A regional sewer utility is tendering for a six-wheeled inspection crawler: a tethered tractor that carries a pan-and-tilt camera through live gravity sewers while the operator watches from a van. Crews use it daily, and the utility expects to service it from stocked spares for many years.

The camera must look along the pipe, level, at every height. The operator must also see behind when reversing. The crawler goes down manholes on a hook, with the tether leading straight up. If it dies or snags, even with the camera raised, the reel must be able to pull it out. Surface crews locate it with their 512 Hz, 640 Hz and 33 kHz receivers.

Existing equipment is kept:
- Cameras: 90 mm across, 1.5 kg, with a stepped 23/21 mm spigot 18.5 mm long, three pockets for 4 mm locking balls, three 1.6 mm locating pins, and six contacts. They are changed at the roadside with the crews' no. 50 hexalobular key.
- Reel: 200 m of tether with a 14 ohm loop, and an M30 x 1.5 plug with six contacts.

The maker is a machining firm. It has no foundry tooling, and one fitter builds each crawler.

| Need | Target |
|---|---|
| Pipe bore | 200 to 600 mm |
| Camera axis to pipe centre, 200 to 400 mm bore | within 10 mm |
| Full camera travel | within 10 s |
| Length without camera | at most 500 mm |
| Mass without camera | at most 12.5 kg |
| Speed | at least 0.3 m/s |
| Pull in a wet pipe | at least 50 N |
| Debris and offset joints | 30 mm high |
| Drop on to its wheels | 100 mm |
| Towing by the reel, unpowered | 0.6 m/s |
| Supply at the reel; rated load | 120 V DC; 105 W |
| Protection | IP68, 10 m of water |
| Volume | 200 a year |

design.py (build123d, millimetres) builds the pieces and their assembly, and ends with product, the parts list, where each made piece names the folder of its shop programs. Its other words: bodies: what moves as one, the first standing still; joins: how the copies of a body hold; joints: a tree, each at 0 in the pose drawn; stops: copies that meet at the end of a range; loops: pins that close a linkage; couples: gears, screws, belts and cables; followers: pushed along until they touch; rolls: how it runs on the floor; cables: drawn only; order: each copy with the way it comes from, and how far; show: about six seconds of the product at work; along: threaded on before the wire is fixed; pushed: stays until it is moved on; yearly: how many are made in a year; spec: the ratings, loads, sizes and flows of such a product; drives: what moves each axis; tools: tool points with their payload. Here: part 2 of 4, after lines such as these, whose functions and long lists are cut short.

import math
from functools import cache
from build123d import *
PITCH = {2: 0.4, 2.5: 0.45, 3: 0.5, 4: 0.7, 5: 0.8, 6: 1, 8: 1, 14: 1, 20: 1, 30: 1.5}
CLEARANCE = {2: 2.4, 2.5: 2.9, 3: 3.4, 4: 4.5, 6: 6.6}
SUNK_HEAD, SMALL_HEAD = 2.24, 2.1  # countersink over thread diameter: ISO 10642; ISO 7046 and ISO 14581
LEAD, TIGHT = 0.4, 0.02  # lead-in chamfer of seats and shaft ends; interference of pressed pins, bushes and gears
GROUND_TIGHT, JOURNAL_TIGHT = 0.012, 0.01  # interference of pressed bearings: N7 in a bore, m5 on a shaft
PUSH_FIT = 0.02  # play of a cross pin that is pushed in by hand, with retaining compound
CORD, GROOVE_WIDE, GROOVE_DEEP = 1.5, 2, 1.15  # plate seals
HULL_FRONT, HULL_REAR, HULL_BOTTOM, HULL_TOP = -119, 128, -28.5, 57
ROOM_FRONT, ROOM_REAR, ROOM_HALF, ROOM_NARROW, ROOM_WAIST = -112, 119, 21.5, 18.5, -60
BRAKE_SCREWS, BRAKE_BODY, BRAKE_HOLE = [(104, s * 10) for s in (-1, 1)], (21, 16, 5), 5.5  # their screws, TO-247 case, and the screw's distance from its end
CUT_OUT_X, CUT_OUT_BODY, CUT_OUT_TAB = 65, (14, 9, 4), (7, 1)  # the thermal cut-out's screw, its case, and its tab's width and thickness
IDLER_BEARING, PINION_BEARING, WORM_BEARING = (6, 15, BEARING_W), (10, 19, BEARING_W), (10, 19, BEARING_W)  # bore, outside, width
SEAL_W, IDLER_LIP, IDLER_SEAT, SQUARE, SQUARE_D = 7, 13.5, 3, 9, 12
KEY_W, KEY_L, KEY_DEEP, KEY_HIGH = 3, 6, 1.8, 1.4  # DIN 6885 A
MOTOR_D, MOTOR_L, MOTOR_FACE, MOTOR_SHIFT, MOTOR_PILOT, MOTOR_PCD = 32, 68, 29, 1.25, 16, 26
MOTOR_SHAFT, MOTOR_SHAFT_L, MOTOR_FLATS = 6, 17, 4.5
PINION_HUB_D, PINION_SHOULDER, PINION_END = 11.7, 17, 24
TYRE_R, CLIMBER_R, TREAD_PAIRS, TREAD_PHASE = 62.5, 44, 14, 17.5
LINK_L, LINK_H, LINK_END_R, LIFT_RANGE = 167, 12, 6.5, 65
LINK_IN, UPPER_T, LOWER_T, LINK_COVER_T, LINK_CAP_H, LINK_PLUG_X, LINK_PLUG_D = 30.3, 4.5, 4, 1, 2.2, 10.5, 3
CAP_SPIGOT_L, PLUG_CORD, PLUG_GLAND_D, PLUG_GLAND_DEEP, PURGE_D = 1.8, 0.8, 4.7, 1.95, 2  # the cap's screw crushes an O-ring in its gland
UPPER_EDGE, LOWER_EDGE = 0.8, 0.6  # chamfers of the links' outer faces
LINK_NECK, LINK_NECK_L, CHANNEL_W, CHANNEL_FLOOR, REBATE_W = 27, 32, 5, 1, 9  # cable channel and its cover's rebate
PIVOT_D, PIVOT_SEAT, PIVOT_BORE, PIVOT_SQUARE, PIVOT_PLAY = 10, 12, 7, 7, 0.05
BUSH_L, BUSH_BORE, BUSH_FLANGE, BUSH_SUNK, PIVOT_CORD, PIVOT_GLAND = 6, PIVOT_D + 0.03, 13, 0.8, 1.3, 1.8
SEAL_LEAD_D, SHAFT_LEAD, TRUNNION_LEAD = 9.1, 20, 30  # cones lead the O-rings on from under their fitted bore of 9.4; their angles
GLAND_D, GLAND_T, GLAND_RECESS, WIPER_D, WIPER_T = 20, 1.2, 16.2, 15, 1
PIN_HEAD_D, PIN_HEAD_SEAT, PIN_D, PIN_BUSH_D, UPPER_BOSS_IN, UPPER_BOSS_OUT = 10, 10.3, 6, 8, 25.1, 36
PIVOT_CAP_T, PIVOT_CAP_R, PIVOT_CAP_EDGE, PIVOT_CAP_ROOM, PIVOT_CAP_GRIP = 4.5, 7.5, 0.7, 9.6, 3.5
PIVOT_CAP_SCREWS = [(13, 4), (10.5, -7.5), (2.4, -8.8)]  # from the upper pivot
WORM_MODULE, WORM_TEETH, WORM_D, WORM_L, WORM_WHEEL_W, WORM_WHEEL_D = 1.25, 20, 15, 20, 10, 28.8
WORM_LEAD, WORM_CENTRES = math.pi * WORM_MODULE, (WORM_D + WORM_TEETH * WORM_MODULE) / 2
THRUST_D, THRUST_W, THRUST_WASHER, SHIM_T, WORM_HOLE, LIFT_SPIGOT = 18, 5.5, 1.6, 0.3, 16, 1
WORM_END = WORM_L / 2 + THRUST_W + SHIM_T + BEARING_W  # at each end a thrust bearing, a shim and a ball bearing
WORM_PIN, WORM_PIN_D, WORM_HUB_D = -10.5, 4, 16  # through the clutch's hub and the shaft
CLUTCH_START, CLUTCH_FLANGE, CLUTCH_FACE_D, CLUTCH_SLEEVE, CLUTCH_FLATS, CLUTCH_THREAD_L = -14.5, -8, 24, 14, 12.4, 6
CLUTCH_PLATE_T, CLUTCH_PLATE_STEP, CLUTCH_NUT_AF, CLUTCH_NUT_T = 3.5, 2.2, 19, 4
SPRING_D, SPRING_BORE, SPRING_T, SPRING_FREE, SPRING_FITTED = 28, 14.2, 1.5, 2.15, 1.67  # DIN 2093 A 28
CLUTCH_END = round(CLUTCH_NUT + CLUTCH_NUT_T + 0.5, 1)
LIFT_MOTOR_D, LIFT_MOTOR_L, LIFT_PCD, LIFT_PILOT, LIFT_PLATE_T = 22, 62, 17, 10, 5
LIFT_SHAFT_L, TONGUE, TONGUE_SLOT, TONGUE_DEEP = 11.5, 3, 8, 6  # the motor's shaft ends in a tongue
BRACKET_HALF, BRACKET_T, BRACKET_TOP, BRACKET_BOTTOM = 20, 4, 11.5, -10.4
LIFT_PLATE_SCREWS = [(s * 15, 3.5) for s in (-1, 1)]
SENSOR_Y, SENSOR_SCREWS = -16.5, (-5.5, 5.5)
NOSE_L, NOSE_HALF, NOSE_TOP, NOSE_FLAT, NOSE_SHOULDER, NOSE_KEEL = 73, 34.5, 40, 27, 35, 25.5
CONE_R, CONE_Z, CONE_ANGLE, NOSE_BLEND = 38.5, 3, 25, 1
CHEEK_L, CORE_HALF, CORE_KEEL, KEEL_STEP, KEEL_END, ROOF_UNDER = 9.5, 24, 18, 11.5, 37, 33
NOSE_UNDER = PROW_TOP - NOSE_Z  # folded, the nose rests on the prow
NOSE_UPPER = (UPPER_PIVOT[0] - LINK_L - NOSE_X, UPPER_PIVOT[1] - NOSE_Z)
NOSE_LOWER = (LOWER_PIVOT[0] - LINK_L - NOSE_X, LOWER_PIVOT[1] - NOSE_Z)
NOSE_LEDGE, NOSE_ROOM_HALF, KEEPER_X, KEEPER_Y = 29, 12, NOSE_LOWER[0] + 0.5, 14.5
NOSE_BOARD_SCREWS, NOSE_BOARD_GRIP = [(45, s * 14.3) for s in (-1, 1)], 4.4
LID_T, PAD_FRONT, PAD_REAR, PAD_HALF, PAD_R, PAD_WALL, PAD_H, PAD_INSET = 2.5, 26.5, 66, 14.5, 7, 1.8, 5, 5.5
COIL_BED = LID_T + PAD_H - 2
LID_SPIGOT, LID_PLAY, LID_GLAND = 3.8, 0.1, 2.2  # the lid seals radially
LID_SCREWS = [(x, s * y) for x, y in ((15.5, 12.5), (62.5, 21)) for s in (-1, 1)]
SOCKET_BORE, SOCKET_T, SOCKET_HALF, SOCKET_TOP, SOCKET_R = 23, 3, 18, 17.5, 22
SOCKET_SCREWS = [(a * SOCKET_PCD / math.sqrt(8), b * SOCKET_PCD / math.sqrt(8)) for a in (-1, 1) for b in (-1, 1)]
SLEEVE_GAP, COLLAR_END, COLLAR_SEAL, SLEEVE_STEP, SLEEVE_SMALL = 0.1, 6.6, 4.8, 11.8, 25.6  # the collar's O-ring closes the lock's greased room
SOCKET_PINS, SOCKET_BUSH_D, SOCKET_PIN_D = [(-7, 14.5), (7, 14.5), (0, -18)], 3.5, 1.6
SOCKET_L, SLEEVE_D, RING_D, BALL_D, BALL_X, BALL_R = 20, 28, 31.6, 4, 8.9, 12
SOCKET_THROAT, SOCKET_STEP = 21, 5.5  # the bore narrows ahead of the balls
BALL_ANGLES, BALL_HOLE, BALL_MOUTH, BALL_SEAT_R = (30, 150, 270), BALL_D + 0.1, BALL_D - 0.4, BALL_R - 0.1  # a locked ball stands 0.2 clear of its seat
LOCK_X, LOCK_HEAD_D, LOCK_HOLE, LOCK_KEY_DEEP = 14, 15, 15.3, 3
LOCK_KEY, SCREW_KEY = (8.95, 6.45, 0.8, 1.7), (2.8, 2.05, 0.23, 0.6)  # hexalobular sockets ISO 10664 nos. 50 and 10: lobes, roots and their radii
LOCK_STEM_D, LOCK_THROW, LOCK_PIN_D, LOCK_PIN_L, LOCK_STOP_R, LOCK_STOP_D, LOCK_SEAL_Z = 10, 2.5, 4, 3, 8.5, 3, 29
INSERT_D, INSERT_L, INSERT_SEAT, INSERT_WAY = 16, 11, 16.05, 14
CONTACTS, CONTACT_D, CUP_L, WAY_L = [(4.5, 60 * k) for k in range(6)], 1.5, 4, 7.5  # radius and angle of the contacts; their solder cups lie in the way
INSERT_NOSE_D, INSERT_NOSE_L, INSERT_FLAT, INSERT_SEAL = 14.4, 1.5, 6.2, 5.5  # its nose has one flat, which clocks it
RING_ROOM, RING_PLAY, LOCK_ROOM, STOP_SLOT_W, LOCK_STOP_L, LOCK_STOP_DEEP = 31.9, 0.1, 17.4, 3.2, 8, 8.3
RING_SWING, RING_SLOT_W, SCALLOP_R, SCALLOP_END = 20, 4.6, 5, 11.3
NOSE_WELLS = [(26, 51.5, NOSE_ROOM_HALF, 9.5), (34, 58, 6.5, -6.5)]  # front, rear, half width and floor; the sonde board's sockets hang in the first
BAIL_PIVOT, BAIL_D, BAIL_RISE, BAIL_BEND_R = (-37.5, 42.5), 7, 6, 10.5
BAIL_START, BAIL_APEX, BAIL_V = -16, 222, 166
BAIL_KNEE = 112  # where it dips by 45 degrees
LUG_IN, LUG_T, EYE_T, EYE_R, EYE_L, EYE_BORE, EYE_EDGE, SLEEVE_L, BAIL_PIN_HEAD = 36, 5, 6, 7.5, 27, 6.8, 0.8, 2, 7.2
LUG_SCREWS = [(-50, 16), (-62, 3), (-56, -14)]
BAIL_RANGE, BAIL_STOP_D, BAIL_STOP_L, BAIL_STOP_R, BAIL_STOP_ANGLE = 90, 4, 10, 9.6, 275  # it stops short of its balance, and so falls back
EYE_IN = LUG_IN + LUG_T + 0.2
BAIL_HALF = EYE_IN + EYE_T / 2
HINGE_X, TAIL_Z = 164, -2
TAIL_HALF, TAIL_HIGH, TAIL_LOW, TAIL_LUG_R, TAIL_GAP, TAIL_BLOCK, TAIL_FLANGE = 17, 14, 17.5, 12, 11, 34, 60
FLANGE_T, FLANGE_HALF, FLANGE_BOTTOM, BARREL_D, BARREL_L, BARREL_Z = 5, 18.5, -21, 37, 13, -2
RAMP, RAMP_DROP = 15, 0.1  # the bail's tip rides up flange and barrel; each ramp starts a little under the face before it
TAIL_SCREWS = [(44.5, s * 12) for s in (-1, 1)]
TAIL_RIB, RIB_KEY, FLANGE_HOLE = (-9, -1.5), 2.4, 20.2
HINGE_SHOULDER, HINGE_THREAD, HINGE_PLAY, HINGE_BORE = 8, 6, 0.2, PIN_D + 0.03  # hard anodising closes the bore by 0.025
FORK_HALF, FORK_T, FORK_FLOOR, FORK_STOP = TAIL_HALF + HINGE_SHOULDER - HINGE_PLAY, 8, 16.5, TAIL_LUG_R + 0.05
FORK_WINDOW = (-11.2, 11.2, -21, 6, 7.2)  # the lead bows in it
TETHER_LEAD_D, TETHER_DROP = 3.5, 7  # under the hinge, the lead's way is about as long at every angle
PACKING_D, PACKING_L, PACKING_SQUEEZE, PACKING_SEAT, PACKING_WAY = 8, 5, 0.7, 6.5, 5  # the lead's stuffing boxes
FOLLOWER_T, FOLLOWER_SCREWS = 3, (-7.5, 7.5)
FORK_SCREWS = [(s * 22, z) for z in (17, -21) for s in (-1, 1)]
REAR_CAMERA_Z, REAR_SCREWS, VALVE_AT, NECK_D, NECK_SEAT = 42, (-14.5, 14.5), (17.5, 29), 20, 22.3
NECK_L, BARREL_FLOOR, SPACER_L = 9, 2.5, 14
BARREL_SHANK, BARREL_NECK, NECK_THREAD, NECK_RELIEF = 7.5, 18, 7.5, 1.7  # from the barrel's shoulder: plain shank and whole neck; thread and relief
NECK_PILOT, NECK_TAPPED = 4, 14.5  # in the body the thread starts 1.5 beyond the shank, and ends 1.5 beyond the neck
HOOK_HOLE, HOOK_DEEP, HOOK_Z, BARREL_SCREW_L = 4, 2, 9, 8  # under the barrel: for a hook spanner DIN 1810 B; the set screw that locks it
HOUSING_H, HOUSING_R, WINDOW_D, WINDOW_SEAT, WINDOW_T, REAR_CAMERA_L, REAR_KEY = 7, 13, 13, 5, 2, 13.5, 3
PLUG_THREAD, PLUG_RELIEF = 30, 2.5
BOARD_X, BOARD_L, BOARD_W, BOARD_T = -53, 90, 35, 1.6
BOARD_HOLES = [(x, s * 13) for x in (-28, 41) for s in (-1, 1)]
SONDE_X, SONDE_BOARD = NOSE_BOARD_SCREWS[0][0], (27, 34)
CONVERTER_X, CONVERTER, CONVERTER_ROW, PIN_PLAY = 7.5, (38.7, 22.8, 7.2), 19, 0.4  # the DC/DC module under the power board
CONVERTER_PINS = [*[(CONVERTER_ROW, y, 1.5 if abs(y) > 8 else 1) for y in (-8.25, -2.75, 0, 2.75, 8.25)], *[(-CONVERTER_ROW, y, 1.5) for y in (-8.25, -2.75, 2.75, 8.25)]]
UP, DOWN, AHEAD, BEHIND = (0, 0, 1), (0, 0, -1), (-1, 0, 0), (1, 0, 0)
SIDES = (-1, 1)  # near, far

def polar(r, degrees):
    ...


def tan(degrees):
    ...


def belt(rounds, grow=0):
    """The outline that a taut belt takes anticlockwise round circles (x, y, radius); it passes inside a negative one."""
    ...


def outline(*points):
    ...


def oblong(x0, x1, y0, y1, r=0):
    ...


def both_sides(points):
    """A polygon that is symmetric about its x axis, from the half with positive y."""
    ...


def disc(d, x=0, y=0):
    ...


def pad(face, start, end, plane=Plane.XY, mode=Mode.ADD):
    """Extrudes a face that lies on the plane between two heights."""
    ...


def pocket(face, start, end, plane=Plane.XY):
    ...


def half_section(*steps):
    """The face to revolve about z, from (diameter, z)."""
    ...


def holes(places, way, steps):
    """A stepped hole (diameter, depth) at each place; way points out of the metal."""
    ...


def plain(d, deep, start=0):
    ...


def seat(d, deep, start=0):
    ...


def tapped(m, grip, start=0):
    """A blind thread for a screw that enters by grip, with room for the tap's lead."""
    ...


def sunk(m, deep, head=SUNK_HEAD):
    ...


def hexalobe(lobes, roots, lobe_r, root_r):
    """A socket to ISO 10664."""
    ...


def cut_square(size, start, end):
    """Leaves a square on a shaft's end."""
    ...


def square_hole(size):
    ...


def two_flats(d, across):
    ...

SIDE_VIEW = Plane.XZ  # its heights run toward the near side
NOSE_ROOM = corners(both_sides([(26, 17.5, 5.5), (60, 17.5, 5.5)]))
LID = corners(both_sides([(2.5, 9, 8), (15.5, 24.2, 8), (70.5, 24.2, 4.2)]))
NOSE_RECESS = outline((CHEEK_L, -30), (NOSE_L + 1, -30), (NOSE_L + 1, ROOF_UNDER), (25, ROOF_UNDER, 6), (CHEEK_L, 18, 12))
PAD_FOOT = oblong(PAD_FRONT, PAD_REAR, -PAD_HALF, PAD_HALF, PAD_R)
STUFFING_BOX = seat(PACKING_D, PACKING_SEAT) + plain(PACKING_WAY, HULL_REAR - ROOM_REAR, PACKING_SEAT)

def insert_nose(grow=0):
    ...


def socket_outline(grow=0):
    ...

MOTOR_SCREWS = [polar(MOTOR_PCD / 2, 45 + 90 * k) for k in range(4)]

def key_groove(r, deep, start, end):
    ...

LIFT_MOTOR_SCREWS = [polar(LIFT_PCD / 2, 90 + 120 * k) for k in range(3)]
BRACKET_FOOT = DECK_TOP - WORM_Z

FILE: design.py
def make_lift_motor_plate():
    """z runs along the worm, from the bracket to the motor. The spigot centres the motor and takes the worm's thrust."""
    with BuildPart() as plate:
        pad(belt(oblong(-BRACKET_HALF, BRACKET_HALF, BRACKET_FOOT + 0.5, BRACKET_TOP, 2)) + disc(LIFT_MOTOR_D + 0.4), 0, LIFT_PLATE_T)
        fillet([e for e in plate.edges().filter_by(Axis.Z) if abs(e.center().X) < 11], 3.2)
        pad(disc(WORM_BEARING[1] - 0.05) - disc(WORM_HOLE), -LIFT_SPIGOT, 0)
        holes([(0, 0, 0)], DOWN, plain(LIFT_PILOT, LIFT_PLATE_T))
        holes([(x, y, -LIFT_SPIGOT) for x, y in LIFT_MOTOR_SCREWS], DOWN, plain(5, LIFT_SPIGOT))
        holes([(x, y, 0) for x, y in LIFT_MOTOR_SCREWS], DOWN, sunk(2, LIFT_PLATE_T))
        holes([(x, y, 0) for x, y in LIFT_PLATE_SCREWS], DOWN, plain(CLEARANCE[3], LIFT_PLATE_T))
    return plate.part


WORM_TIP, WORM_ROOT, WORM_NECK, WORM_ROOT_W = WORM_D + 2 * WORM_MODULE, WORM_D - 2.5 * WORM_MODULE, 11.8, 0.9
WORM_BLANK = [(WORM_NECK, -WORM_L / 2), (WORM_TIP, 2.5 - WORM_L / 2), (WORM_TIP, WORM_L / 2 - 2.5), (WORM_NECK, WORM_L / 2)]


def make_worm():
    """A single right-hand start of 4.8 degrees; at z = 0 its groove lies on +x. The motor's tongue floats in the slot in its end."""
    journal, root = WORM_BEARING[0] + JOURNAL_TIGHT, WORM_ROOT / 2
    flare = WORM_ROOT_W / 2 + (WORM_TIP / 2 + 0.2 - root) * tan(20)
    section = Face(Wire.make_polygon([(root, 0, -WORM_ROOT_W / 2), (WORM_TIP / 2 + 0.2, 0, -flare), (WORM_TIP / 2 + 0.2, 0, flare), (root, 0, WORM_ROOT_W / 2)]))
    turn = Solid.sweep(section, Wire([Edge.make_helix(WORM_LEAD, WORM_LEAD, root)]), is_frenet=True)
    with BuildPart() as worm:
        revolve(half_section((0, -WORM_END), (journal - 2 * LEAD, -WORM_END), (journal, LEAD - WORM_END), (journal, -WORM_L / 2), *WORM_BLANK,
                             (journal, WORM_L / 2), (journal, WORM_END - LEAD), (journal - 2 * LEAD, WORM_END), (0, WORM_END)), Axis.Z)
        for k in range(-3, 3):
            add(turn.moved(Pos(0, 0, k * WORM_LEAD)), mode=Mode.SUBTRACT)
        pocket(belt(oblong(-TONGUE / 2, TONGUE / 2, -TONGUE_SLOT / 2, TONGUE_SLOT / 2, 1.3)), WORM_END - TONGUE_DEEP, WORM_END)
    return worm.part


def worm_gap(z):
    """The gap about +x that the worm's thread rolls out of its wheel, at z from the middle of the face."""
    pitch, reach = WORM_CENTRES - WORM_D / 2, WORM_TIP / 2 + 0.25 * WORM_MODULE
    root = WORM_CENTRES - math.sqrt(reach ** 2 - z ** 2) + 0.01

    def flank(r, s):
        angles = []
        for roll in (k / 4 for k in range(-180, 181)):
            x, y = polar(r, roll)
            out = math.hypot(WORM_CENTRES - x, z)
            thread = s * (WORM_LEAD / 4 - (out - WORM_D / 2) * tan(20)) + WORM_LEAD * math.atan2(z, WORM_CENTRES - x) / math.tau
            angles += [s * (roll + math.degrees((thread - y) / pitch))] * (out <= reach)
        return Vector(*polar(r, s * max(angles)), z)

    rise, fall = ([flank(root + (WORM_WHEEL_D / 2 + 0.4 - root) * (k / 7) ** 1.5, s) for k in range(8)] for s in SIDES)
    return Wire([Edge.make_spline(rise), Edge.make_line(rise[-1], fall[-1]), Edge.make_spline(fall[::-1]), Edge.make_line(fall[0], rise[0])])


def make_worm_wheel():
    """A bought wheel, throated and hobbed to wrap the worm, so that they touch along lines; in the middle of the face a tooth lies on +x.
    Its two faces are the clutch's friction faces."""
    half = WORM_WHEEL_W / 2
    gap = Solid.make_loft([worm_gap((half + 0.2) * k / 3) for k in range(-3, 4)])
    with BuildPart() as wheel:
        pad(disc(WORM_WHEEL_D), -half, half)
        Torus(WORM_CENTRES, WORM_D / 2 - WORM_MODULE, mode=Mode.SUBTRACT)
        with PolarLocations(0, WORM_TEETH, start_angle=180 / WORM_TEETH):
            add(gap, clean=False, mode=Mode.SUBTRACT)
        holes([(0, 0, half)], UP, seat(CLUTCH_SLEEVE, WORM_WHEEL_W))
    return wheel.part


def make_clutch_hub():
    """Pinned to the lift shaft. The worm wheel turns on its sleeve, whose two flats drive the plate; the sleeve ends in M14 x 1."""
    face, sleeve = -WORM_WHEEL_W / 2, CLUTCH_SLEEVE - 0.04
    with BuildPart() as hub:
        revolve(half_section((0, CLUTCH_START), (WORM_HUB_D - 2 * LEAD, CLUTCH_START), (WORM_HUB_D, CLUTCH_START + LEAD), (WORM_HUB_D, CLUTCH_FLANGE), (CLUTCH_FACE_D, CLUTCH_FLANGE),
                             (CLUTCH_FACE_D, face), (sleeve, face), (sleeve, CLUTCH_END - 0.6), (sleeve - 1.2, CLUTCH_END), (0, CLUTCH_END)), Axis.Z)
        holes([(0, 0, CLUTCH_START)], DOWN, seat(PIVOT_D, CLUTCH_END - CLUTCH_START))
        pocket(disc(CLUTCH_FACE_D) - two_flats(CLUTCH_SLEEVE + 1, CLUTCH_FLATS - 0.05), -face - LEAD, CLUTCH_END)
        holes([(WORM_HUB_D / 2, 0, WORM_PIN)], BEHIND, plain(WORM_PIN_D + PUSH_FIT, WORM_HUB_D))
    return hub.part


def make_clutch_plate():
    """z = 0 lies on the worm wheel; it is stepped to clear the worm."""
    with BuildPart() as plate:
        revolve(half_section((0, 0), (CLUTCH_FACE_D, 0), (CLUTCH_FACE_D, CLUTCH_PLATE_STEP - 0.6), (CLUTCH_FACE_D + 1.2, CLUTCH_PLATE_STEP),
                             (SPRING_D + 0.5, CLUTCH_PLATE_STEP), (SPRING_D + 0.5, CLUTCH_PLATE_T), (0, CLUTCH_PLATE_T)), Axis.Z)
        pocket(two_flats(CLUTCH_SLEEVE, CLUTCH_FLATS), 0, CLUTCH_PLATE_T)
    return plate.part


LIFT_SHAFT_THREAD = tapped(4, 7.1)


def make_lift_shaft():
    """Squares and shoulders lie inside the O-rings' bore, and cones lead on to the land. It goes in before the rings, so that its cross hole passes none."""
    d, end = PIVOT_D - PIVOT_PLAY, LINK_IN + UPPER_T - 0.1
    half = [(d, LINK_IN - (d - SEAL_LEAD_D) / 2 / tan(SHAFT_LEAD)), (SEAL_LEAD_D, LINK_IN), (SEAL_LEAD_D, end - LEAD), (SEAL_LEAD_D - 2 * LEAD, end), (0, end)]
    with BuildPart() as shaft:
        revolve(half_section(*[(across, -z) for across, z in half[::-1]], *half), Axis.Z)
        for s in SIDES:
            cut_square(PIVOT_SQUARE - 0.03, s * LINK_IN, s * end)
            holes([(0, 0, s * end)], (0, 0, s), LIFT_SHAFT_THREAD)
        holes([(6, 0, WORM_PIN)], BEHIND, plain(WORM_PIN_D + PUSH_FIT, 12))
    return shaft.part


# Links: the rear pivot is the origin, z counts from the crawler's middle plane
def link_outline(long=LINK_L):
    bar = belt(oblong(-LINK_L, long - LINK_L, -LINK_H / 2, LINK_H / 2)) + disc(2 * LINK_END_R, -LINK_L)
    return bar + disc(2 * LINK_END_R) if long == LINK_L else bar


def make_upper_link():
    with BuildPart() as link:
        pad(link_outline(), LINK_IN, LINK_IN + UPPER_T)
        chamfer(link.edges().group_by(Axis.Z)[-1], UPPER_EDGE)
        pad(disc(2 * LINK_END_R, -LINK_L), UPPER_BOSS_IN, UPPER_BOSS_OUT)
        holes([(-LINK_L, 0, UPPER_BOSS_OUT)], UP, plain(PIN_HEAD_SEAT, 2) + plain(PIN_BUSH_D, UPPER_BOSS_OUT - UPPER_BOSS_IN, 2))
        pocket(square_hole(PIVOT_SQUARE), LINK_IN, LINK_IN + UPPER_T)
    return link.part


HULL_TRUNNION, NOSE_TRUNNION, LINK_COLLAR = ROOM_HALF - 3.8, NOSE_ROOM_HALF - 0.5, CORE_HALF + GLAND_T + 0.1
LOWER_FACE, REBATE = LINK_IN + LOWER_T + LINK_COVER_T, [(x, 0, REBATE_W / 2) for x in (-LINK_L, 0)]
# Each trunnion's place and end, and its groove: core, edges, and the angle of the ramp that lifts the O-ring out again. For the keeper screw; for a circlip, DIN 471
TRUNNIONS = [(-LINK_L, NOSE_TRUNNION, 8.6, KEEPER_Y - 1.6, KEEPER_Y + 1.35, 25), (0, HULL_TRUNNION, 9.6, ROOM_HALF - 1.2, ROOM_HALF - 0.1, 15)]


def make_lower_link():
    """Its channel and hollow trunnions lead the hull's air to the nose, and a lead that can be drawn out and renewed."""
    top, d = LINK_IN + LOWER_T, PIVOT_D - PIVOT_PLAY
    with BuildPart() as link:
        pad(link_outline(), LINK_IN, LOWER_FACE)
        chamfer(link.edges().group_by(Axis.Z)[-1], LOWER_EDGE)
        pocket(belt(REBATE), top, LOWER_FACE)
        pad(link_outline(LINK_NECK_L), LINK_NECK, LINK_IN)
        pad(disc(2 * LINK_END_R, -LINK_L), LINK_COLLAR, LINK_NECK)
        for x, end, core, inner, outer, ramp in TRUNNIONS:
            revolve(half_section((0, end), (SEAL_LEAD_D, end), (d, end + (d - SEAL_LEAD_D) / 2 / tan(TRUNNION_LEAD)), (d, inner), (core, inner), (core, outer),
                                 (d, outer + (d - core) / 2 / tan(ramp)), (d, LINK_IN), (0, LINK_IN)).moved(Pos(x, 0)), Axis((x, 0, 0), UP))
        pocket(belt([(-LINK_L, 0, CHANNEL_W / 2), (0, 0, CHANNEL_W / 2)]), LINK_IN + CHANNEL_FLOOR, top)
        holes([(-LINK_L, 0, top), (0, 0, top)], UP, plain(PIVOT_BORE, top))
    return link.part

def make_link_cover():
    """Laser-welded all round in its rebate, and dressed flush before painting."""
    with BuildPart() as cover:
        pad(belt(REBATE, -0.05), 0, LINK_COVER_T)
        holes([(-LINK_L, 0, LINK_COVER_T)], UP, plain(PIVOT_BORE, LINK_COVER_T))  # for the link's cap
        holes([(LINK_PLUG_X - LINK_L, 0, LINK_COVER_T)], UP, plain(PURGE_D, LINK_COVER_T))  # lets the purge gas out while the cover is welded
    return cover.part


def make_link_cap():
    """Laser-welded all round its rim. The lead's draw wire is fished through its M3 hole, which a screw and an O-ring close."""
    d, spigot, chamfer = 2 * LINK_END_R - 1.2, PIVOT_BORE - 0.1, CAP_SPIGOT_L - LINK_COVER_T + 0.2
    with BuildPart() as cap:
        revolve(half_section((0, -CAP_SPIGOT_L), (spigot - 2 * chamfer, -CAP_SPIGOT_L), (spigot, chamfer - CAP_SPIGOT_L), (spigot, 0), (d, 0), (d, LINK_CAP_H - 1.2), (d - 2.4, LINK_CAP_H), (0, LINK_CAP_H)), Axis.Z)
        holes([(0, 0, LINK_CAP_H)], UP, [(SMALL_HEAD * 3, 0), *plain(PLUG_GLAND_D, PLUG_GLAND_DEEP, (SMALL_HEAD * 3 - PLUG_GLAND_D) / 2), *plain(3, LINK_CAP_H + CAP_SPIGOT_L, PLUG_GLAND_DEEP)])
    return cap.part


def make_cover_plug():
    """Its head lies on the cover, and is laser-welded all round last."""
    with BuildPart() as plug:
        pad(disc(PURGE_D - 0.1), -LINK_COVER_T, 0)
        pad(disc(LINK_PLUG_D), 0, 0.5)
    return plug.part


def make_pivot_bush():
    """z = 0 is the underside of its flange; its end holds the pivot's O-ring in."""
    bore, d = BUSH_BORE, PIVOT_SEAT + 2 * TIGHT
    with BuildPart() as bush:
        revolve(half_section((bore + 0.6, 1), (BUSH_FLANGE, 1), (BUSH_FLANGE, 0), (d, 0), (d, 1.5 - BUSH_L), (d - 0.5, 1 - BUSH_L), (bore, 1 - BUSH_L), (bore, 0.7)), Axis.Z)
    return bush.part


def make_near_pivot_cap():
    with BuildPart() as cap:
        pad(belt([(0, 0, PIVOT_CAP_R), *[(x, z, 3.6) for x, z in PIVOT_CAP_SCREWS[::-1]]]), 0, PIVOT_CAP_T)
        chamfer(cap.edges().group_by(Axis.Z)[-1], PIVOT_CAP_EDGE)
        holes([(0, 0, 0)], DOWN, plain(PIVOT_CAP_ROOM, 3.2))  # room for the link's screw
        holes([(x, z, PIVOT_CAP_T) for x, z in PIVOT_CAP_SCREWS], UP, sunk(2.5, PIVOT_CAP_T))
    return cap.part


def make_far_pivot_cap():
    with BuildPart() as cap:
        add(make_near_pivot_cap())
        mirror(about=Plane.XZ, mode=Mode.REPLACE)
    return cap.part


PIN_PILOT, PIN_THREAD, PIN_RELIEF = 3, 9.5, 2
LINK_PIN_L = UPPER_BOSS_OUT - 1.9 - CORE_HALF + PIN_PILOT
SPANNER_HOLES, SPANNER_D, SPANNER_DEEP = [polar(2.6, angle) for angle in (120, 300)], 1.5, 1.3


def make_link_pin():
    """A shoulder pin with M5 thread and two holes for a pin spanner; its shoulder is z = 0, at the floor of a pilot hole that takes the bending."""
    d, top = PIN_D - 0.03, LINK_PIN_L + 2.2
    with BuildPart() as pin:
        revolve(half_section((0, -PIN_THREAD), (3.8, -PIN_THREAD), (5, 0.6 - PIN_THREAD), (5, -PIN_RELIEF), (3.8, -PIN_RELIEF), (3.8, 0), (d, 0), (d, LINK_PIN_L), (PIN_HEAD_D, LINK_PIN_L),
                             (PIN_HEAD_D, top - 0.3), (PIN_HEAD_D - 0.6, top), (0, top)), Axis.Z)
        holes([(x, y, top) for x, y in SPANNER_HOLES], UP, plain(SPANNER_D, SPANNER_DEEP))
    return pin.part


def make_nose_gland():
    """Pressing closes its bore by 0.02, which leaves 0.06 on the trunnion."""
    d, deep = PIVOT_SEAT + 0.03, BUSH_L - 1
    with BuildPart() as gland:
        revolve(half_section((BUSH_BORE, -deep), (d - 0.6, -deep), (d, 0.5 - deep), (d, 0), (GLAND_D, 0), (GLAND_D, GLAND_T), (GLAND_RECESS, GLAND_T),
                             (GLAND_RECESS, GLAND_T - 0.5), (BUSH_BORE + 0.6, GLAND_T - 0.5), (BUSH_BORE, GLAND_T - 0.8)), Axis.Z)
    return gland.part


# Nose
def keel_section(half, keel, top, blend=0):
    """Upright sides, and under them a right-angled V with a round keel."""
    knee = half - keel * math.sqrt(2)
    return outline((0, -keel * math.sqrt(2), keel), *[(y, z, blend) for y, z in ((half, knee), *top, *[(-y, z) for y, z in top[::-1]], (-half, knee))])


LID_Z, INSERT_BODY, SOCKET_FLOOR = NOSE_TOP - LID_T, INSERT_L - INSERT_NOSE_L, SOCKET_L - INSERT_NOSE_L
LOCK_FLANGE_Z, LOCK_END, LOCK_BORE = LID_Z - 2.2, RING_D / 2 + 0.3, LOCK_STEM_D + 0.03  # the bore has room for its anodising
LOCK_STOP = (LOCK_X - LOCK_STOP_R, 0)  # a pin in the wall round the spindle's flange, which is notched for half a turn


def make_nose():
    with BuildPart() as nose:
        pad(keel_section(NOSE_HALF, NOSE_KEEL, [(NOSE_HALF, NOSE_SHOULDER), (NOSE_FLAT, NOSE_TOP)], NOSE_BLEND), 0, NOSE_L, Plane.YZ)
        revolve(outline((0, CONE_R), (30, CONE_R + 30 * tan(CONE_ANGLE)), (0, 60)).moved(Pos(0, 0, CONE_Z)), Axis((0, 0, CONE_Z), BEHIND), mode=Mode.SUBTRACT)
        fillet([edge for edge in nose.edges() if edge.bounding_box().max.X < NOSE_L / 2], NOSE_BLEND)
        for s in SIDES:
            pocket(NOSE_RECESS, s * CORE_HALF, s * NOSE_HALF, SIDE_VIEW)
            pocket(outline((NOSE_L - 10, s * NOSE_HALF), (NOSE_L, s * NOSE_HALF), (NOSE_L, s * (NOSE_FLAT + 1))), ROOF_UNDER, NOSE_TOP)
        pocket(belt(oblong(-NOSE_HALF, NOSE_HALF, -30, CORE_HALF - CORE_KEEL * math.sqrt(2))) - keel_section(CORE_HALF, CORE_KEEL, [(CORE_HALF, 5)]), KEEL_STEP, NOSE_L, Plane.YZ)
        pocket(outline((KEEL_END, -30), (KEEL_END, NOSE_UNDER), (NOSE_L - 12, NOSE_UNDER), (NOSE_L, 15), (NOSE_L, -30)), -NOSE_HALF, NOSE_HALF, SIDE_VIEW)
        # socket, lock and rooms
        pocket(socket_outline(0.1), 0, SOCKET_T, Plane.YZ)
        holes([(SOCKET_T, 0, 0)], AHEAD, seat(RING_ROOM, SOCKET_L - SOCKET_T))
        holes([(SOCKET_L, 0, 0)], AHEAD, seat(INSERT_SEAT, INSERT_BODY) + plain(INSERT_WAY, INSERT_BODY + WAY_L, INSERT_BODY))
        holes([(SOCKET_T, y, z) for y, z in SOCKET_SCREWS], AHEAD, tapped(3, 5))
        pocket(belt(LID, 0.1), LID_Z, NOSE_TOP)
        pocket(belt(NOSE_ROOM), NOSE_LEDGE, LID_Z)
        pocket(belt(NOSE_ROOM, GROOVE_DEEP - LID_PLAY), LID_Z - LID_GLAND, LID_Z)
        for front, rear, half, floor in NOSE_WELLS:
            pocket(belt(oblong(front, rear, -half, half, 4.2)), floor, NOSE_LEDGE)
        holes([(LOCK_X, 0, LID_Z)], UP, plain(LOCK_ROOM, 2.2) + seat(LOCK_BORE, LID_Z - 14, 2.2))
        holes([(*LOCK_STOP, LID_Z)], UP, plain(LOCK_STOP_D - TIGHT, LOCK_STOP_DEEP) + plain(LOCK_STOP_D - 0.25, LOCK_STOP_DEEP + 0.6, LOCK_STOP_DEEP))
        holes([(x, y, LID_Z) for x, y in LID_SCREWS], UP, tapped(3, 5.5))
        holes([(x, y, NOSE_LEDGE) for x, y in NOSE_BOARD_SCREWS], UP, tapped(2, NOSE_BOARD_GRIP))
        holes([(KEEPER_X, s * KEEPER_Y, NOSE_LEDGE) for s in SIDES], UP, plain(3, NOSE_LEDGE - NOSE_LOWER[1]))
        for s in SIDES:
            gland = BUSH_L - 1 + PIVOT_GLAND
            holes([(NOSE_LOWER[0], s * CORE_HALF, NOSE_LOWER[1])], (0, s, 0), seat(PIVOT_SEAT, gland) + plain(PIVOT_D + 0.4, CORE_HALF - 8, gland))
            holes([(NOSE_UPPER[0], s * CORE_HALF, NOSE_UPPER[1])], (0, s, 0), plain(PIN_D, PIN_PILOT) + tapped(5, PIN_PILOT + PIN_THREAD, PIN_PILOT))
    return nose.part


def make_nose_lid():
    """Polymer, so that the sonde's field gets out."""
    with BuildPart() as lid:
        pad(belt(LID), 0, LID_T)
        pad(belt(PAD_FOOT), LID_T, LID_T + PAD_WALL)
        loft([Plane.XY.offset(LID_T + PAD_WALL) * belt(PAD_FOOT), Plane.XY.offset(LID_T + PAD_H) * belt(PAD_FOOT, -PAD_INSET)], ruled=True)
        pad(belt(NOSE_ROOM, -LID_PLAY), -LID_SPIGOT, 0)
        pocket(belt(oblong(32, 58, -5.5, 5.5, 3.2)), -LID_SPIGOT, COIL_BED)  # bed of the sonde coil
        holes([(LOCK_X, 0, LID_T)], UP, plain(LOCK_HOLE, LID_T))
        holes([(x, y, LID_T) for x, y in LID_SCREWS], UP, sunk(3, LID_T, SMALL_HEAD))
    return lid.part


def make_camera_socket():
    """z runs into the nose, y is up. Its floor holds the contact insert in, and clocks it to the pin bushes."""
    collar, end = RING_ROOM - 0.1, SOCKET_L - SLEEVE_GAP
    with BuildPart() as socket:
        pad(socket_outline(), 0, SOCKET_T)
        revolve(half_section((0, SOCKET_T), (collar, SOCKET_T), *key_groove(collar / 2, GROOVE_DEEP - 0.05, COLLAR_SEAL - GROOVE_WIDE / 2, COLLAR_SEAL + GROOVE_WIDE / 2), (collar, COLLAR_END),
                             (SLEEVE_D, COLLAR_END), (SLEEVE_D, SLEEVE_STEP), (SLEEVE_SMALL, SLEEVE_STEP), (SLEEVE_SMALL, end - LEAD), (SLEEVE_SMALL - 2 * LEAD, end), (0, end)), Axis.Z)
        holes([(0, 0, 0)], DOWN, [(SOCKET_BORE + 2, 0), (SOCKET_BORE, 1), (SOCKET_BORE, SOCKET_STEP - 1), (SOCKET_THROAT, SOCKET_STEP), (SOCKET_THROAT, SOCKET_FLOOR)])
        pocket(insert_nose(0.04), SOCKET_FLOOR, end)
        holes([(x, y, 0) for x, y in SOCKET_SCREWS], DOWN, sunk(3, SOCKET_T, SMALL_HEAD))
        holes([(x, y, 0) for x, y in SOCKET_PINS], DOWN, plain(SOCKET_BUSH_D, SOCKET_T + 0.2))
        with BuildPart(mode=Mode.PRIVATE) as nest:  # a spherical seat keeps each ball from falling in; it is 0.4 thick at its rim and 1.4 at its root
            with BuildSketch(Plane.XZ):
                with BuildLine():
                    rim = (BALL_MOUTH / 2, -math.sqrt(BALL_HOLE ** 2 - BALL_MOUTH ** 2) / 2)
                    Polyline((BALL_HOLE / 2, 0), (BALL_HOLE / 2, BALL_D), (0, BALL_D), (0, -BALL_D), (rim[0], -BALL_D), rim)
                    RadiusArc(rim, (BALL_HOLE / 2, 0), -BALL_HOLE / 2)
                make_face()
            revolve(axis=Axis.Z)
        add([nest.part.moved(Plane((*polar(BALL_SEAT_R, angle), BALL_X), z_dir=(*polar(1, angle), 0)).location) for angle in BALL_ANGLES], mode=Mode.SUBTRACT)
    return socket.part


def make_pin_bush():
    """It takes one of the camera's three locating pins."""
    d = SOCKET_BUSH_D + 0.03
    with BuildPart() as bush:
        revolve(half_section((SOCKET_PIN_D + 0.4, 0), (d, 0), (d, SOCKET_T - 0.5), (d - 0.4, SOCKET_T - 0.1), (SOCKET_PIN_D, SOCKET_T - 0.1), (SOCKET_PIN_D, 0.2)), Axis.Z)
    return bush.part


RING_FRONT, RING_STEP, RING_REAR, RING_BORE = COLLAR_END + 0.2, SLEEVE_STEP + 0.1, SOCKET_L - 0.1, SLEEVE_D + RING_PLAY
RING_SLOT = oblong(-RING_SLOT_W / 2, RING_SLOT_W / 2, LOCK_X - RING_SLOT_W / 2, LOCK_X + LOCK_THROW + RING_SLOT_W / 2, LOCK_PIN_D / 2 + 0.1)
SCALLOPS = [polar(SOCKET_THROAT / 2 + BALL_D + 0.15 - SCALLOP_R, angle + RING_SWING / 2) for angle in BALL_ANGLES]


def make_lock_ring():
    """A cam ring that turns on the socket's sleeve. The spindle's pin runs in the slot on +y; turned back, its scallops let the balls out."""
    small = SLEEVE_SMALL + RING_PLAY
    with BuildPart() as ring:
        revolve(half_section((RING_BORE, RING_FRONT), (RING_D, RING_FRONT), (RING_D, RING_REAR - LEAD), (RING_D - 2 * LEAD, RING_REAR), (small, RING_REAR), (small, RING_STEP), (RING_BORE, RING_STEP)), Axis.Z)
        for x, y in SCALLOPS:
            pocket(disc(2 * SCALLOP_R, x, y), RING_FRONT, SCALLOP_END)
        pocket(belt(RING_SLOT), 0, -RING_D, SIDE_VIEW)
    return ring.part


def make_lock_spindle():
    """z counts from the camera's axis."""
    d, end, gland = LOCK_STEM_D - 0.05, LOCK_END, LOCK_STEM_D - 2 * GROOVE_DEEP
    with BuildPart() as spindle:
        revolve(half_section((0, end), (d - 2 * LEAD, end), (d, end + LEAD), (d, LOCK_SEAL_Z - 1), (gland, LOCK_SEAL_Z - 1), (gland, LOCK_SEAL_Z + 1), (d, LOCK_SEAL_Z + 1), (d, LOCK_FLANGE_Z),
                             (17, LOCK_FLANGE_Z), (17, LID_Z - 0.1), (LOCK_HEAD_D, LID_Z - 0.1), (LOCK_HEAD_D, NOSE_TOP - 0.2), (LOCK_HEAD_D - 0.4, NOSE_TOP), (0, NOSE_TOP)), Axis.Z)
        pad(disc(LOCK_PIN_D, 0, -LOCK_THROW), end - LOCK_PIN_L, end)  # eccentric pin, at a dead centre at each end of the half turn
        pocket(hexalobe(*LOCK_KEY), NOSE_TOP - LOCK_KEY_DEEP, NOSE_TOP)
        with BuildSketch(Plane.XY.offset(LOCK_FLANGE_Z)) as notch:
            SlotArc(Edge.make_circle(LOCK_STOP_R, Plane.XY, 0.5, 179.5), STOP_SLOT_W)
        extrude(notch.sketch, amount=LID_Z + 0.1 - LOCK_FLANGE_Z, mode=Mode.SUBTRACT)
    return spindle.part


# Bail
BAIL_Z, BAIL_REST = BAIL_PIVOT[1] + BAIL_RISE, TAIL_Z + TAIL_HIGH + BAIL_D / 2
BAIL_SIDE = [(BAIL_START, BAIL_HALF, BAIL_Z), (BAIL_KNEE, BAIL_HALF, BAIL_Z), (BAIL_KNEE + BAIL_Z - BAIL_REST, BAIL_HALF, BAIL_REST), (BAIL_V, BAIL_HALF, BAIL_REST)]
BAIL_PATH = [*[(x, -y, z) for x, y, z in BAIL_SIDE], (BAIL_APEX, 0, BAIL_REST), *BAIL_SIDE[::-1]]


def make_bail_rod():
    """Cold-drawn bar, as are the lift shaft and the pins."""
    with BuildPart() as rod:
        with BuildLine() as path:
            FilletPolyline(*BAIL_PATH, radius=BAIL_BEND_R)
        with BuildSketch(Plane(BAIL_PATH[0], z_dir=BEHIND)):
            Circle(BAIL_D / 2)
        sweep(path=path.line)
    return rod.part


def eye_outline():
    """With its heel, and without the step for the rod."""
    face, tip = -BAIL_STOP_D / 2, BAIL_STOP_R + 1.2
    heel = outline((0, face), (tip, face), (tip, face - 2, 1), (EYE_R - 3, face - 3.5)).rotate(Axis.Z, BAIL_STOP_ANGLE - BAIL_RANGE)
    return (belt([(0, 0, EYE_R), (EYE_L, BAIL_RISE - BAIL_D / 2 - 1.5, 0), (EYE_L, BAIL_RISE + BAIL_D / 2 - 0.75, 0)]) + heel).face()


def make_bail_eye():
    """The rod is TIG-welded to the step at its end; raised, its heel meets the stop pin in the lug."""
    with BuildPart() as eye:
        pad(eye_outline(), 0, EYE_T)
        chamfer(eye.edges().filter_by(Axis.Z, reverse=True), EYE_EDGE)
        pocket(belt(oblong(BAIL_START - BAIL_PIVOT[0], EYE_L, BAIL_RISE - BAIL_D / 2, BAIL_RISE + BAIL_D)), 0, EYE_T)
        holes([(0, 0, EYE_T)], UP, plain(EYE_BORE, EYE_T))
    return eye.part


LUG_HOLES, BAIL_PIN_SUNK = [(x - BAIL_PIVOT[0], z - BAIL_PIVOT[1]) for x, z in LUG_SCREWS], (BAIL_PIN_HEAD - PIN_D) / 2
BAIL_STOP = polar(BAIL_STOP_R, BAIL_STOP_ANGLE)


def make_bail_lug():
    """Hollowed round the climber; countersunk for the pin's head on both faces, so that it serves both sides."""
    with BuildPart() as lug:
        pad(belt([(0, 0, EYE_R), *[(x, z, 4.5) for x, z in LUG_HOLES[1:]], (-BAIL_PIVOT[0], -BAIL_PIVOT[1], -CLIMBER_R - 1.5), (*BAIL_STOP, BAIL_STOP_D / 2 + 1.7)]), 0, LUG_T)
        holes([(*BAIL_STOP, LUG_T)], UP, plain(BAIL_STOP_D - TIGHT, LUG_T))
        holes([(0, 0, LUG_T)], UP, [(BAIL_PIN_HEAD, 0), (PIN_D, BAIL_PIN_SUNK), (PIN_D, LUG_T - BAIL_PIN_SUNK), (BAIL_PIN_HEAD, LUG_T)])
        holes([(x, z, LUG_T) for x, z in LUG_HOLES], UP, plain(CLEARANCE[3], LUG_T))
    return lug.part


BAIL_CLIP = EYE_IN + EYE_T + SLEEVE_L + 0.1 - LUG_IN


def make_bail_pin():
    d = PIN_D - 0.06
    with BuildPart() as pin:
        revolve(half_section((0, 0), (BAIL_PIN_HEAD, 0), (PIN_D + TIGHT, BAIL_PIN_SUNK), (PIN_D + TIGHT, LUG_T - 0.4), (d, LUG_T), (d, BAIL_CLIP), (5, BAIL_CLIP), (5, BAIL_CLIP + 0.8),  # DIN 6799
                             (d, BAIL_CLIP + 0.8), (d, BAIL_CLIP + 1.6), (d - 0.6, BAIL_CLIP + 1.9), (0, BAIL_CLIP + 1.9)), Axis.Z)
    return pin.part


# Tail
FLANGE_TOP = TAIL_HIGH - RAMP_DROP + FLANGE_T * tan(RAMP)
BARREL_RAMP_D = 2 * (FLANGE_TOP - RAMP_DROP - BARREL_Z)
BARREL_RAMP_L, BARREL_LIP = (BARREL_D - BARREL_RAMP_D) / 2 / tan(RAMP), BARREL_FLOOR - INSERT_NOSE_L
BODY_ROOM = INSERT_L + SPACER_L - BARREL_FLOOR - FLANGE_T + 0.1


def make_tail_fork():
    """The hinge is the origin; floor and back wall are the connector's stops."""
    front, gap, stop = HULL_REAR - HINGE_X, TAIL_HALF + 0.3, FORK_STOP
    with BuildPart() as fork:
        pad(belt(oblong(-FORK_HALF - 2, FORK_HALF + 2, -26, 22, 4)), front, front + FORK_T, Plane.YZ)
        pad(outline((front, -FORK_FLOOR), (TAIL_LUG_R, -FORK_FLOOR, 3), (TAIL_LUG_R, TAIL_LUG_R, 11), (front, TAIL_LUG_R)), -FORK_HALF, FORK_HALF, SIDE_VIEW)
        pocket(belt(oblong(-stop, 30, -gap, gap, 4.2)), -stop, TAIL_LUG_R)
        pocket(belt(oblong(-gap, gap, -stop, 30, 4.2)), -stop, TAIL_LUG_R, Plane.YZ)
        pocket(belt(oblong(*FORK_WINDOW)), front, TAIL_LUG_R, Plane.YZ)
        holes([(front, y, z) for y, z in FORK_SCREWS], AHEAD, plain(CLEARANCE[4], FORK_T))
        holes([(0, FORK_HALF, 0)], (0, 1, 0), plain(HINGE_BORE, 2 * FORK_HALF))
    return fork.part


def make_connector_body():
    with BuildPart() as body:
        pad(belt(oblong(-TAIL_HALF, TAIL_HALF, -TAIL_LOW, TAIL_HIGH, 1.5)), TAIL_BLOCK, TAIL_FLANGE, Plane.YZ)
        for s in SIDES:
            pad(belt([(0, 0, TAIL_LUG_R), (TAIL_BLOCK, -TAIL_LUG_R, 0), (TAIL_BLOCK, TAIL_LUG_R, 0)]), s * TAIL_GAP, s * TAIL_HALF, SIDE_VIEW)
            pad(belt(oblong(s * (TAIL_HALF - 1.5), s * FLANGE_HALF, *TAIL_RIB)), TAIL_BLOCK, TAIL_FLANGE + RIB_KEY, Plane.YZ)  # keys the flange
        holes([(0, TAIL_HALF, 0)], (0, 1, 0), plain(5, 2 * TAIL_HALF))
        holes([(TAIL_FLANGE, 0, BARREL_Z)], BEHIND, seat(NECK_SEAT, 2) + plain(FLANGE_HOLE, NECK_PILOT, 2) + plain(NECK_D, NECK_TAPPED, NECK_PILOT + (FLANGE_HOLE - NECK_D) / 2)
              + plain(NECK_D - PITCH[NECK_D], BODY_ROOM, NECK_TAPPED))  # seal, plain pilot, and M20 x 1 with a countersink
        holes([(TAIL_BLOCK, 0, -TETHER_DROP)], AHEAD, STUFFING_BOX)
        holes([(TAIL_BLOCK, y, -TETHER_DROP) for y in FOLLOWER_SCREWS], AHEAD, tapped(3, 5))
        holes([(x, y, TAIL_HIGH) for x, y in TAIL_SCREWS], UP, [(SUNK_HEAD * 3, 0)] + tapped(3, 6, (SUNK_HEAD - 1) * 3 / 2))  # for a strain-relief bridle, blanked by screws
    return body.part


def make_connector_flange():
    with BuildPart() as flange:
        half = [(FLANGE_TOP, FLANGE_HALF - 5, 3), (FLANGE_TOP - 3.5, FLANGE_HALF, 3), (FLANGE_BOTTOM + 4, FLANGE_HALF, 3), (FLANGE_BOTTOM, FLANGE_HALF - 5, 3)]
        pad(outline(*[(y, z, r) for z, y, r in both_sides(half)]), 0, FLANGE_T)
        for s in SIDES:
            pocket(belt(oblong(s * (TAIL_HALF - 2.2), s * (FLANGE_HALF + 3), TAIL_RIB[0] - 0.1, TAIL_RIB[1] + 0.1, 1.1)), 0, RIB_KEY + 0.1)
        split(bisect_by=Plane((0, FLANGE_TOP, FLANGE_T), z_dir=(0, 1, -tan(RAMP))), keep=Keep.BOTTOM)
        holes([(0, BARREL_Z, FLANGE_T)], UP, plain(FLANGE_HOLE, FLANGE_T))
        holes([(0, FLANGE_BOTTOM, FLANGE_T / 2)], (0, -1, 0), plain(3, BARREL_Z - FLANGE_BOTTOM))  # for the barrel's set screw
    return flange.part


def make_gland_plate():
    """Two screws draw its spigot on to the packing round the tether's lead; its mouth flares, so that the lead bends freely."""
    spigot, deep, bore = PACKING_D - 0.1, PACKING_SEAT - PACKING_L + PACKING_SQUEEZE, TETHER_LEAD_D + 0.3
    with BuildPart() as plate:
        pad(belt([(FOLLOWER_SCREWS[0], 0, 3.3), (0, 0, 5.5), (FOLLOWER_SCREWS[1], 0, 3.3), (0, 0, 5.5)]), 0, FOLLOWER_T)
        pad(disc(spigot), -deep, 0)
        holes([(0, 0, FOLLOWER_T)], UP, [(bore + 2.4, 0), (bore, 1.2), (bore, FOLLOWER_T + deep)])
        holes([(y, 0, FOLLOWER_T) for y in FOLLOWER_SCREWS], UP, plain(CLEARANCE[3], FOLLOWER_T))
    return plate.part


def make_connector_barrel():
    """Its shoulder is z = 0; an M20 x 1 neck clamps the flange to the body, and its lip holds the contact insert in. The tether's plug screws into an M30 x 1.5 thread."""
    end, relief, under = -BARREL_NECK, BARREL_FLOOR + PLUG_RELIEF, NECK_D - 1.5
    neck = [(under, end), (NECK_D, end + 0.75), (NECK_D, end + NECK_THREAD), (under, end + NECK_THREAD), (under, end + NECK_THREAD + NECK_RELIEF), (NECK_D, -BARREL_SHANK), (NECK_D, 0)]
    with BuildPart() as barrel:
        revolve(half_section((0, BARREL_LIP), (INSERT_SEAT, BARREL_LIP), (INSERT_SEAT, end + LEAD), (INSERT_SEAT + 2 * LEAD, end), *neck, (BARREL_RAMP_D, 0), (BARREL_D, BARREL_RAMP_L),
                             (BARREL_D, BARREL_L - 0.5), (BARREL_D - 1, BARREL_L), (PLUG_THREAD + 1, BARREL_L), (PLUG_THREAD, BARREL_L - 0.5), (PLUG_THREAD, relief),
                             (PLUG_THREAD + 0.6, relief), (PLUG_THREAD + 0.6, BARREL_FLOOR), (0, BARREL_FLOOR)), Axis.Z)
        pocket(insert_nose(0.04), BARREL_LIP, BARREL_FLOOR)
        holes([(0, -BARREL_D / 2, HOOK_Z)], (0, -1, 0), plain(HOOK_HOLE, HOOK_DEEP))
    return barrel.part


def make_rear_camera_housing():
    """Its two screws set it level, and a notch in its neck takes the camera's key."""
    d, bore = NECK_D - 0.1, 16.1
    with BuildPart() as housing:
        pad(belt([(REAR_SCREWS[0], 0, 4), (0, 0, HOUSING_R), (REAR_SCREWS[1], 0, 4), (0, 0, HOUSING_R)]), 0, HOUSING_H)
        revolve(half_section((0, -NECK_L), (d - 2 * LEAD, -NECK_L), (d, LEAD - NECK_L), (d, 0), (0, 0)), Axis.Z)
        holes([(0, 0, HOUSING_H)], UP, [(WINDOW_D + 2, 0), (WINDOW_D, 1), (WINDOW_D, HOUSING_H - WINDOW_SEAT), (bore, HOUSING_H - WINDOW_SEAT), (bore, HOUSING_H + NECK_L)])
        holes([(y, 0, HOUSING_H) for y in REAR_SCREWS], UP, plain(CLEARANCE[3], HOUSING_H))
        pocket(belt(oblong(-REAR_KEY / 2, REAR_KEY / 2, 0, d)), -NECK_L, 2 - NECK_L)
    return housing.part

# Boards
def make_control_board():
    with BuildPart() as board:
        pad(belt(oblong(-BOARD_L / 2, BOARD_L / 2, -BOARD_W / 2, BOARD_W / 2, 2)), 0, BOARD_T)
        holes([(x, y, BOARD_T) for x, y in BOARD_HOLES], UP, plain(3.2, BOARD_T))
    return board.part


def make_power_board():
    with BuildPart() as board:
        add(make_control_board())
        for x, y, d in CONVERTER_PINS:
            holes([(CONVERTER_X + x, y, BOARD_T)], UP, plain(d + PIN_PLAY, BOARD_T))
    return board.part


def make_sonde_board():
    long, wide = SONDE_BOARD
    with BuildPart() as board:
        pad(belt(oblong(-long / 2, long / 2, -wide / 2, wide / 2, 4)), 0, BOARD_T)
        holes([(0, y, BOARD_T) for _, y in NOSE_BOARD_SCREWS], UP, plain(2.2, BOARD_T))
    return board.part


# Bought parts
@cache
def make_screw(kind, m, long):
    key = {"ISO4762": {2: 1.5, 3: 2.5, 4: 3, 6: 5}, "ISO10642": {2: 1.3, 2.5: 1.5, 3: 2, 6: 4}, "ISO7380": {3: 2, 4: 2.5}, "ISO4026": {3: 1.5}}[kind][m]
    head = {"ISO4762": [(m, 0), ({2: 3.8, 3: 5.5, 4: 7, 6: 10}.get(m), 0), ({2: 3.8, 3: 5.5, 4: 7, 6: 10}.get(m), 0.9 * m), (1.55 * m, m)],
            "ISO10642": [(m, -0.62 * m), (SUNK_HEAD * m, 0)],
            "ISO7380": [(m, 0), (1.9 * m, 0), (1.9 * m, 0.08 * m), (1.73 * m, 0.22 * m), (1.3 * m, 0.44 * m), (0.85 * m, 0.55 * m)],
            "ISO4026": [(m, 0)]}[kind]
    top = head[-1][1]
    with BuildPart() as screw:
        revolve(half_section((0, -long), (0.78 * m, -long), (m, 0.11 * m - long), *head, (0, top)), Axis.Z)
        pocket(outline(*[polar(key / math.sqrt(3), 30 + 60 * k) for k in range(6)]), top - 0.42 * m, top)
    return screw.part


@cache
def make_small_head_screw(kind, long):
    """Countersunk M3: ISO 7046 has a cross recess, ISO 14581 a hexalobular one."""
    m, head = 3, 5.5
    with BuildPart() as screw:
        revolve(half_section((0, -long), (0.78 * m, -long), (m, 0.11 * m - long), (m, (1 - SMALL_HEAD) * m / 2), (head, (head - SMALL_HEAD * m) / 2), (head, 0), (0, 0)), Axis.Z)
        if kind == "ISO14581":
            pocket(hexalobe(*SCREW_KEY), -0.9, 0)
        else:
            for plane in (Plane.XZ, Plane.YZ):
                pocket(outline((-1.6, 0), (-0.5, -1.9), (0.5, -1.9), (1.6, 0)), -0.35, 0.35, plane)
    return screw.part


@cache
def make_ring(bore, d, high):
    """A washer, shim, spacer, magnet or window; without a bore, a disc."""
    with BuildPart() as ring:
        revolve(half_section((bore, 0), (d, 0), (d, high), (bore, high)), Axis.Z)
    return ring.part


@cache
def make_dowel(d, long):
    with BuildPart() as pin:
        revolve(half_section((0, 0), (0.8 * d, 0), (d, 0.1 * d), (d, long - 0.1 * d), (0.8 * d, long), (0, long)), Axis.Z)
    return pin.part


def make_inner_ring(size):
    return make_ring(size[0], size[0] + 0.325 * (size[1] - size[0]), size[2])


@cache
def make_outer_ring(size):
    bore, d, wide = size[0] + 0.375 * (size[1] - size[0]), *size[1:]
    with BuildPart() as ring:
        revolve(half_section((bore, 0), (d - 0.6, 0), (d, 0.3), (d, wide - 0.3), (d - 0.6, wide), (bore, wide)), Axis.Z)
    return ring.part


@cache
def make_o_ring(bore, cord):
    with BuildPart() as ring:
        Torus((bore + cord) / 2, cord / 2)
    return ring.part


def make_plate_seal(rounds, distance):
    """An O-ring, laid round an opening with its middle at that distance."""
    path = belt(rounds, distance).outer_wire()
    with BuildPart() as ring:
        with BuildSketch(Plane(path @ 0, z_dir=path % 0)):
            Circle(CORD / 2)
        sweep(path=path)
    return ring.part


def make_axle_seal(d, outside):
    """Two sprung lips back to back, with grease between them: one keeps the hull's air in, the other the sewage out."""
    middle = SEAL_W / 2
    half = [(outside, 0.4), (outside - 0.5, 0), (outside - 2, 0), (outside - 2, middle - 0.7), (d + 4, middle - 0.7), (d + 3.6, 0.3), (d + 1.6, 0.3), (d, 1.1), (d + 2, middle - 0.5)]
    with BuildPart() as seal:
        revolve(half_section(*half, *[(across, SEAL_W - z) for across, z in half[::-1]]), Axis.Z)
    return seal.part


def make_thrust_race():
    """A thrust bearing's shaft washer with the caged balls."""
    bore = WORM_BEARING[0]
    with BuildPart() as race:
        pad(disc(THRUST_D) - disc(bore), 0, THRUST_WASHER)
        pad(disc(THRUST_D - 0.4) - disc(bore + 0.4), THRUST_WASHER, THRUST_W - THRUST_WASHER)
    return race.part


@cache
def make_bush(bore, d, long, flange):
    with BuildPart() as bush:
        revolve(half_section((bore + 0.04, 1), (flange, 1), (flange, 0), (d, 0), (d, 1.5 - long), (d - 0.5, 1 - long), (bore + 0.04, 1 - long)), Axis.Z)
    return bush.part


def make_key():
    with BuildPart() as key:
        pad(belt([(s * (KEY_L - KEY_W) / 2, 0, KEY_W / 2) for s in SIDES]), 0, KEY_W)
    return key.part


def make_circlip():
    with BuildPart() as clip:
        pad(disc(12.5, 0, 0.35) + belt(oblong(-4.2, 4.2, -7.5, -3, 1)) - disc(9.6) - belt(oblong(-1.2, 1.2, -9, 0)), 0, 1)
        holes([(s * 2.7, -6, 1) for s in SIDES], UP, plain(1.5, 1))
    return clip.part


def make_e_clip():
    with BuildPart() as clip:
        pad(disc(11) - disc(5) - outline((-2.1, 0), (2.1, 0), (2.1, -2), (3.4, -6), (-3.4, -6), (-2.1, -2)), 0, 0.7)
    return clip.part


def gear_motor(d, long, head, pilot, shaft, screws, m):
    """Its face is z = 0; the gearhead is a little thicker than the motor behind it."""
    with BuildPart() as motor:
        revolve(half_section((0, -long), (d - 2, -long), (d - 0.6, 0.7 - long), (d - 0.6, -head), (d, -head), (d, 0), (pilot - 0.03, 0), (pilot - 0.03, 2), (shaft + 0.1, 2), (shaft + 0.1, -8), (0, -8)), Axis.Z)
        holes([(x, y, 0) for x, y in screws], UP, plain(m, 4.5))
    return motor.part


def motor_shaft(long, across, start):
    """It ends in two flats."""
    d = MOTOR_SHAFT
    with BuildPart() as shaft:
        revolve(half_section((0, -7.9), (d, -7.9), (d, long - 0.3), (d - 0.6, long), (0, long)), Axis.Z)
        pocket(disc(2 * d) - two_flats(d + 1, across), start, long)
    return shaft.part


def make_drive_motor():
    return gear_motor(MOTOR_D, MOTOR_L, 44, MOTOR_PILOT, MOTOR_SHAFT, MOTOR_SCREWS, 3)


def make_drive_motor_shaft():
    return motor_shaft(MOTOR_SHAFT_L, MOTOR_FLATS, MOTOR_FACE - PINION_END - 0.5)


def make_lift_motor():
    return gear_motor(LIFT_MOTOR_D, LIFT_MOTOR_L, 37, LIFT_PILOT, MOTOR_SHAFT, LIFT_MOTOR_SCREWS, 2)


def make_lift_motor_shaft():
    return motor_shaft(LIFT_SHAFT_L, TONGUE - 0.05, LIFT_PLATE_T + LIFT_SPIGOT - 0.5)


def make_brake_resistor():
    """Its screw is the origin."""
    long, wide, high = BRAKE_BODY
    with BuildPart() as resistor:
        pad(belt(oblong(BRAKE_HOLE - long, BRAKE_HOLE, -wide / 2, wide / 2, 0.5)), 0, high)
        holes([(0, 0, high)], UP, plain(CLEARANCE[3], high))
    return resistor.part


def make_cut_out():
    """Its screw is the origin."""
    (long, wide, high), (tab, thick) = CUT_OUT_BODY, CUT_OUT_TAB
    with BuildPart() as switch:
        pad(belt([(0, 0, tab / 2), (tab, 0, tab / 2)]), 0, thick)
        pad(belt(oblong(tab / 2, tab / 2 + long, -wide / 2, wide / 2, 1)), 0, high)
        holes([(0, 0, thick)], UP, plain(CLEARANCE[3], thick))
    return switch.part


def make_converter():
    """It hangs under z = 0, and its pins go up through the board."""
    long, wide, high = CONVERTER
    with BuildPart() as module:
        pad(belt(oblong(-long / 2, long / 2, -wide / 2, wide / 2, 0.5)), -high, 0)
        for x, y, d in CONVERTER_PINS:
            pad(disc(d, x, y), -high / 2, BOARD_T + 1)
    return module.part


def make_clutch_spring():
    """As fitted, pressed down from its free height."""
    cone = SPRING_FITTED - SPRING_T
    with BuildPart() as spring:
        revolve(half_section((SPRING_D, 0), (SPRING_D, SPRING_T), (SPRING_BORE, SPRING_FITTED), (SPRING_BORE, cone)), Axis.Z)
    return spring.part


def make_clutch_nut():
    with BuildPart() as nut:
        pad(hexagon(CLUTCH_NUT_AF) - disc(CLUTCH_SLEEVE), 0, CLUTCH_NUT_T)
    return nut.part


def make_angle_sensor():
    with BuildPart() as sensor:
        pad(belt(oblong(-8, 8, -3, 3, 1)), 0, 2)
        pad(belt(oblong(-3, 3, -3, 3)), 2, 10)
        holes([(x, 0, 2) for x in SENSOR_SCREWS], UP, plain(CLEARANCE[2], 2))
    return sensor.part
